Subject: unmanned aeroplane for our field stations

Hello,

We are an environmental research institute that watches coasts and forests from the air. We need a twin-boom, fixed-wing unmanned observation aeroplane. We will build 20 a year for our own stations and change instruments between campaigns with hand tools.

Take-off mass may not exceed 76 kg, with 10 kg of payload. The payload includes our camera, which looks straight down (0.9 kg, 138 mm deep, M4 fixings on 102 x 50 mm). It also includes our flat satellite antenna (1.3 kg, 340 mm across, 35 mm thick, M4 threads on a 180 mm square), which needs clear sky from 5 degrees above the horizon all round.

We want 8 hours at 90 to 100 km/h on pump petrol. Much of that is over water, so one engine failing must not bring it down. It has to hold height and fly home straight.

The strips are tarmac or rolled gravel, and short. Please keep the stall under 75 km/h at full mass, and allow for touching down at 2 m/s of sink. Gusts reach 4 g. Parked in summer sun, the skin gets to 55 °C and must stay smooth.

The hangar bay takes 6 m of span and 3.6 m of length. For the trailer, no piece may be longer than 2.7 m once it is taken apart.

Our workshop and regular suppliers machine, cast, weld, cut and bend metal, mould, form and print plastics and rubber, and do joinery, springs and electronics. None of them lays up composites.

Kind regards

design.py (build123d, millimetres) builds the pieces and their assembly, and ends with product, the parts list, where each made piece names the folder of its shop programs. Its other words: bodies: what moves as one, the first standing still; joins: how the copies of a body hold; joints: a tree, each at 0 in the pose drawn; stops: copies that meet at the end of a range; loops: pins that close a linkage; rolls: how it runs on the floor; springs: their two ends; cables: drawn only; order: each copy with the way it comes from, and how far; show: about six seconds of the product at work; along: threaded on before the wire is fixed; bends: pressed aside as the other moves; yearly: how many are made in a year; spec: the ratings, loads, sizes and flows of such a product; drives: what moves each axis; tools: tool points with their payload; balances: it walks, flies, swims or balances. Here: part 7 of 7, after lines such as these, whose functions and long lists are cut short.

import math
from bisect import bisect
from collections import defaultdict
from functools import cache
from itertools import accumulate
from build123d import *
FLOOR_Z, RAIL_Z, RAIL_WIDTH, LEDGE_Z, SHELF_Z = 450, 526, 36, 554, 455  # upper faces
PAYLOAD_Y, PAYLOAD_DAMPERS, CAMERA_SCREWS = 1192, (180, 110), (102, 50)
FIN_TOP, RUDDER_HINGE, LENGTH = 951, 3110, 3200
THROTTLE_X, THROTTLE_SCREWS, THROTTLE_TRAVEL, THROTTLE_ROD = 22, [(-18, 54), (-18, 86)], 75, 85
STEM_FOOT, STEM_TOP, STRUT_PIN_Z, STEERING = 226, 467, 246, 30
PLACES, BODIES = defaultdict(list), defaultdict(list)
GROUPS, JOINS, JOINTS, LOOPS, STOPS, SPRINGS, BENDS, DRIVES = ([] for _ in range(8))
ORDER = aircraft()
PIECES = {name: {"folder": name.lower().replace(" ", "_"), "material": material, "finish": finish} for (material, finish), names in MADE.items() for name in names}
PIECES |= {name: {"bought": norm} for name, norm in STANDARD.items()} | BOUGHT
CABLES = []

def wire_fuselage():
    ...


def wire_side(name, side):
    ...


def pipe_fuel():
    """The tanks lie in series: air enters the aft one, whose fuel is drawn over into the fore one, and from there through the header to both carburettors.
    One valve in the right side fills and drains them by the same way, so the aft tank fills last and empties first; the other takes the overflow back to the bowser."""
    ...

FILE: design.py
# Supply:
# 12.8 V bus, 35 A with every servo stalled: main battery (24 Ah, 50 A) and the generator through the regulator (14 V, 25 A), on XT60 plugs
#   The master switch only shorts the gates of four MOSFETs, so a broken switch or lead leaves the bus on
#   Each servo (0.4 A in flight, 2.5 A stalled) has its own 3 A resettable fuse and three-core lead, which brings the autopilot's pulses; the wing has plugs at root, panels and booms
#   Own resettable fuses: autopilot 1 A, modem 2 A, camera 2 A, satellite antenna 3 A, lamps 0.5 A, wheel brakes 2 A (one MOSFET, which the autopilot pulses)
# Ignition, 12.8 V: its own battery or the bus, through diodes; for each engine a 2 A fuse, a switch and a relay's closed contact
#   The switch stops that engine, and so does a stop signal from the autopilot or from the manual receiver, which opens the relay; a dead bus doesn't
# 5 V 0.5 A for the manual receiver: from the bus or either switched ignition, through diodes. The autopilot feeds the positioning receiver and the probes
# The small plugs on the leads, hose clips and cable ties are not drawn
wire_fuselage()
wire_side("left", 1)
wire_side("right", -1)
pipe_fuel()
SURFACES_OVER = {"left aileron": 20, "right aileron": -15, "elevator": 30, "left rudder": 25, "right rudder": -25, "nose steering": STEERING}
product = {
    "name": "Twin-boom push-pull observation UAV",
    "yearly": 20,
    "pieces": PIECES,
    "bodies": dict(BODIES),
    "joins": JOINS,
    "joints": JOINTS,
    "loops": LOOPS,
    "stops": STOPS,
    "springs": SPRINGS,
    "bends": BENDS,
    "drives": DRIVES,
    "tools": [{"on": "Payload tray-1", "at": [0, PAYLOAD_Y, SHELF_Z + 15], "payload_kg": 10}],
    "rolls": {"along": [0, -1, 0], "wheels": [["nose wheel", "Nose tyre-1"], ["left wheel", "Main tyre-1"], ["right wheel", "Main tyre-2"]]},
    "balances": True,  # it flies. Parked empty, 10 % of its weight is on the nose wheel, and from 11 degrees nose up it sits back on its heel shoes; fuel and payload add to the nose
    "cables": CABLES,
    "order": ORDER,
    "show": [
        {"move": SURFACES_OVER, "seconds": 0.8},
        {"move": {"left aileron": -15, "right aileron": 20, "elevator": -20, "left rudder": -25, "right rudder": 25, "nose steering": -STEERING}, "seconds": 1},
        {"move": dict.fromkeys(SURFACES_OVER, 0) | {"left flap": -30, "right flap": -30, "front throttle": 25, "rear throttle": 25, "front propeller": 540, "rear propeller": 540}, "seconds": 1.2},
        {"move": {"front throttle": THROTTLE_TRAVEL, "rear throttle": THROTTLE_TRAVEL, "front propeller": 2880, "rear propeller": 2880, "roll": 1200, "elevator": 12}, "seconds": 3, "steady": True},
    ],
    "spec": {"size": [5400, LENGTH, None], "grams": 54000, "volts": 12},
}
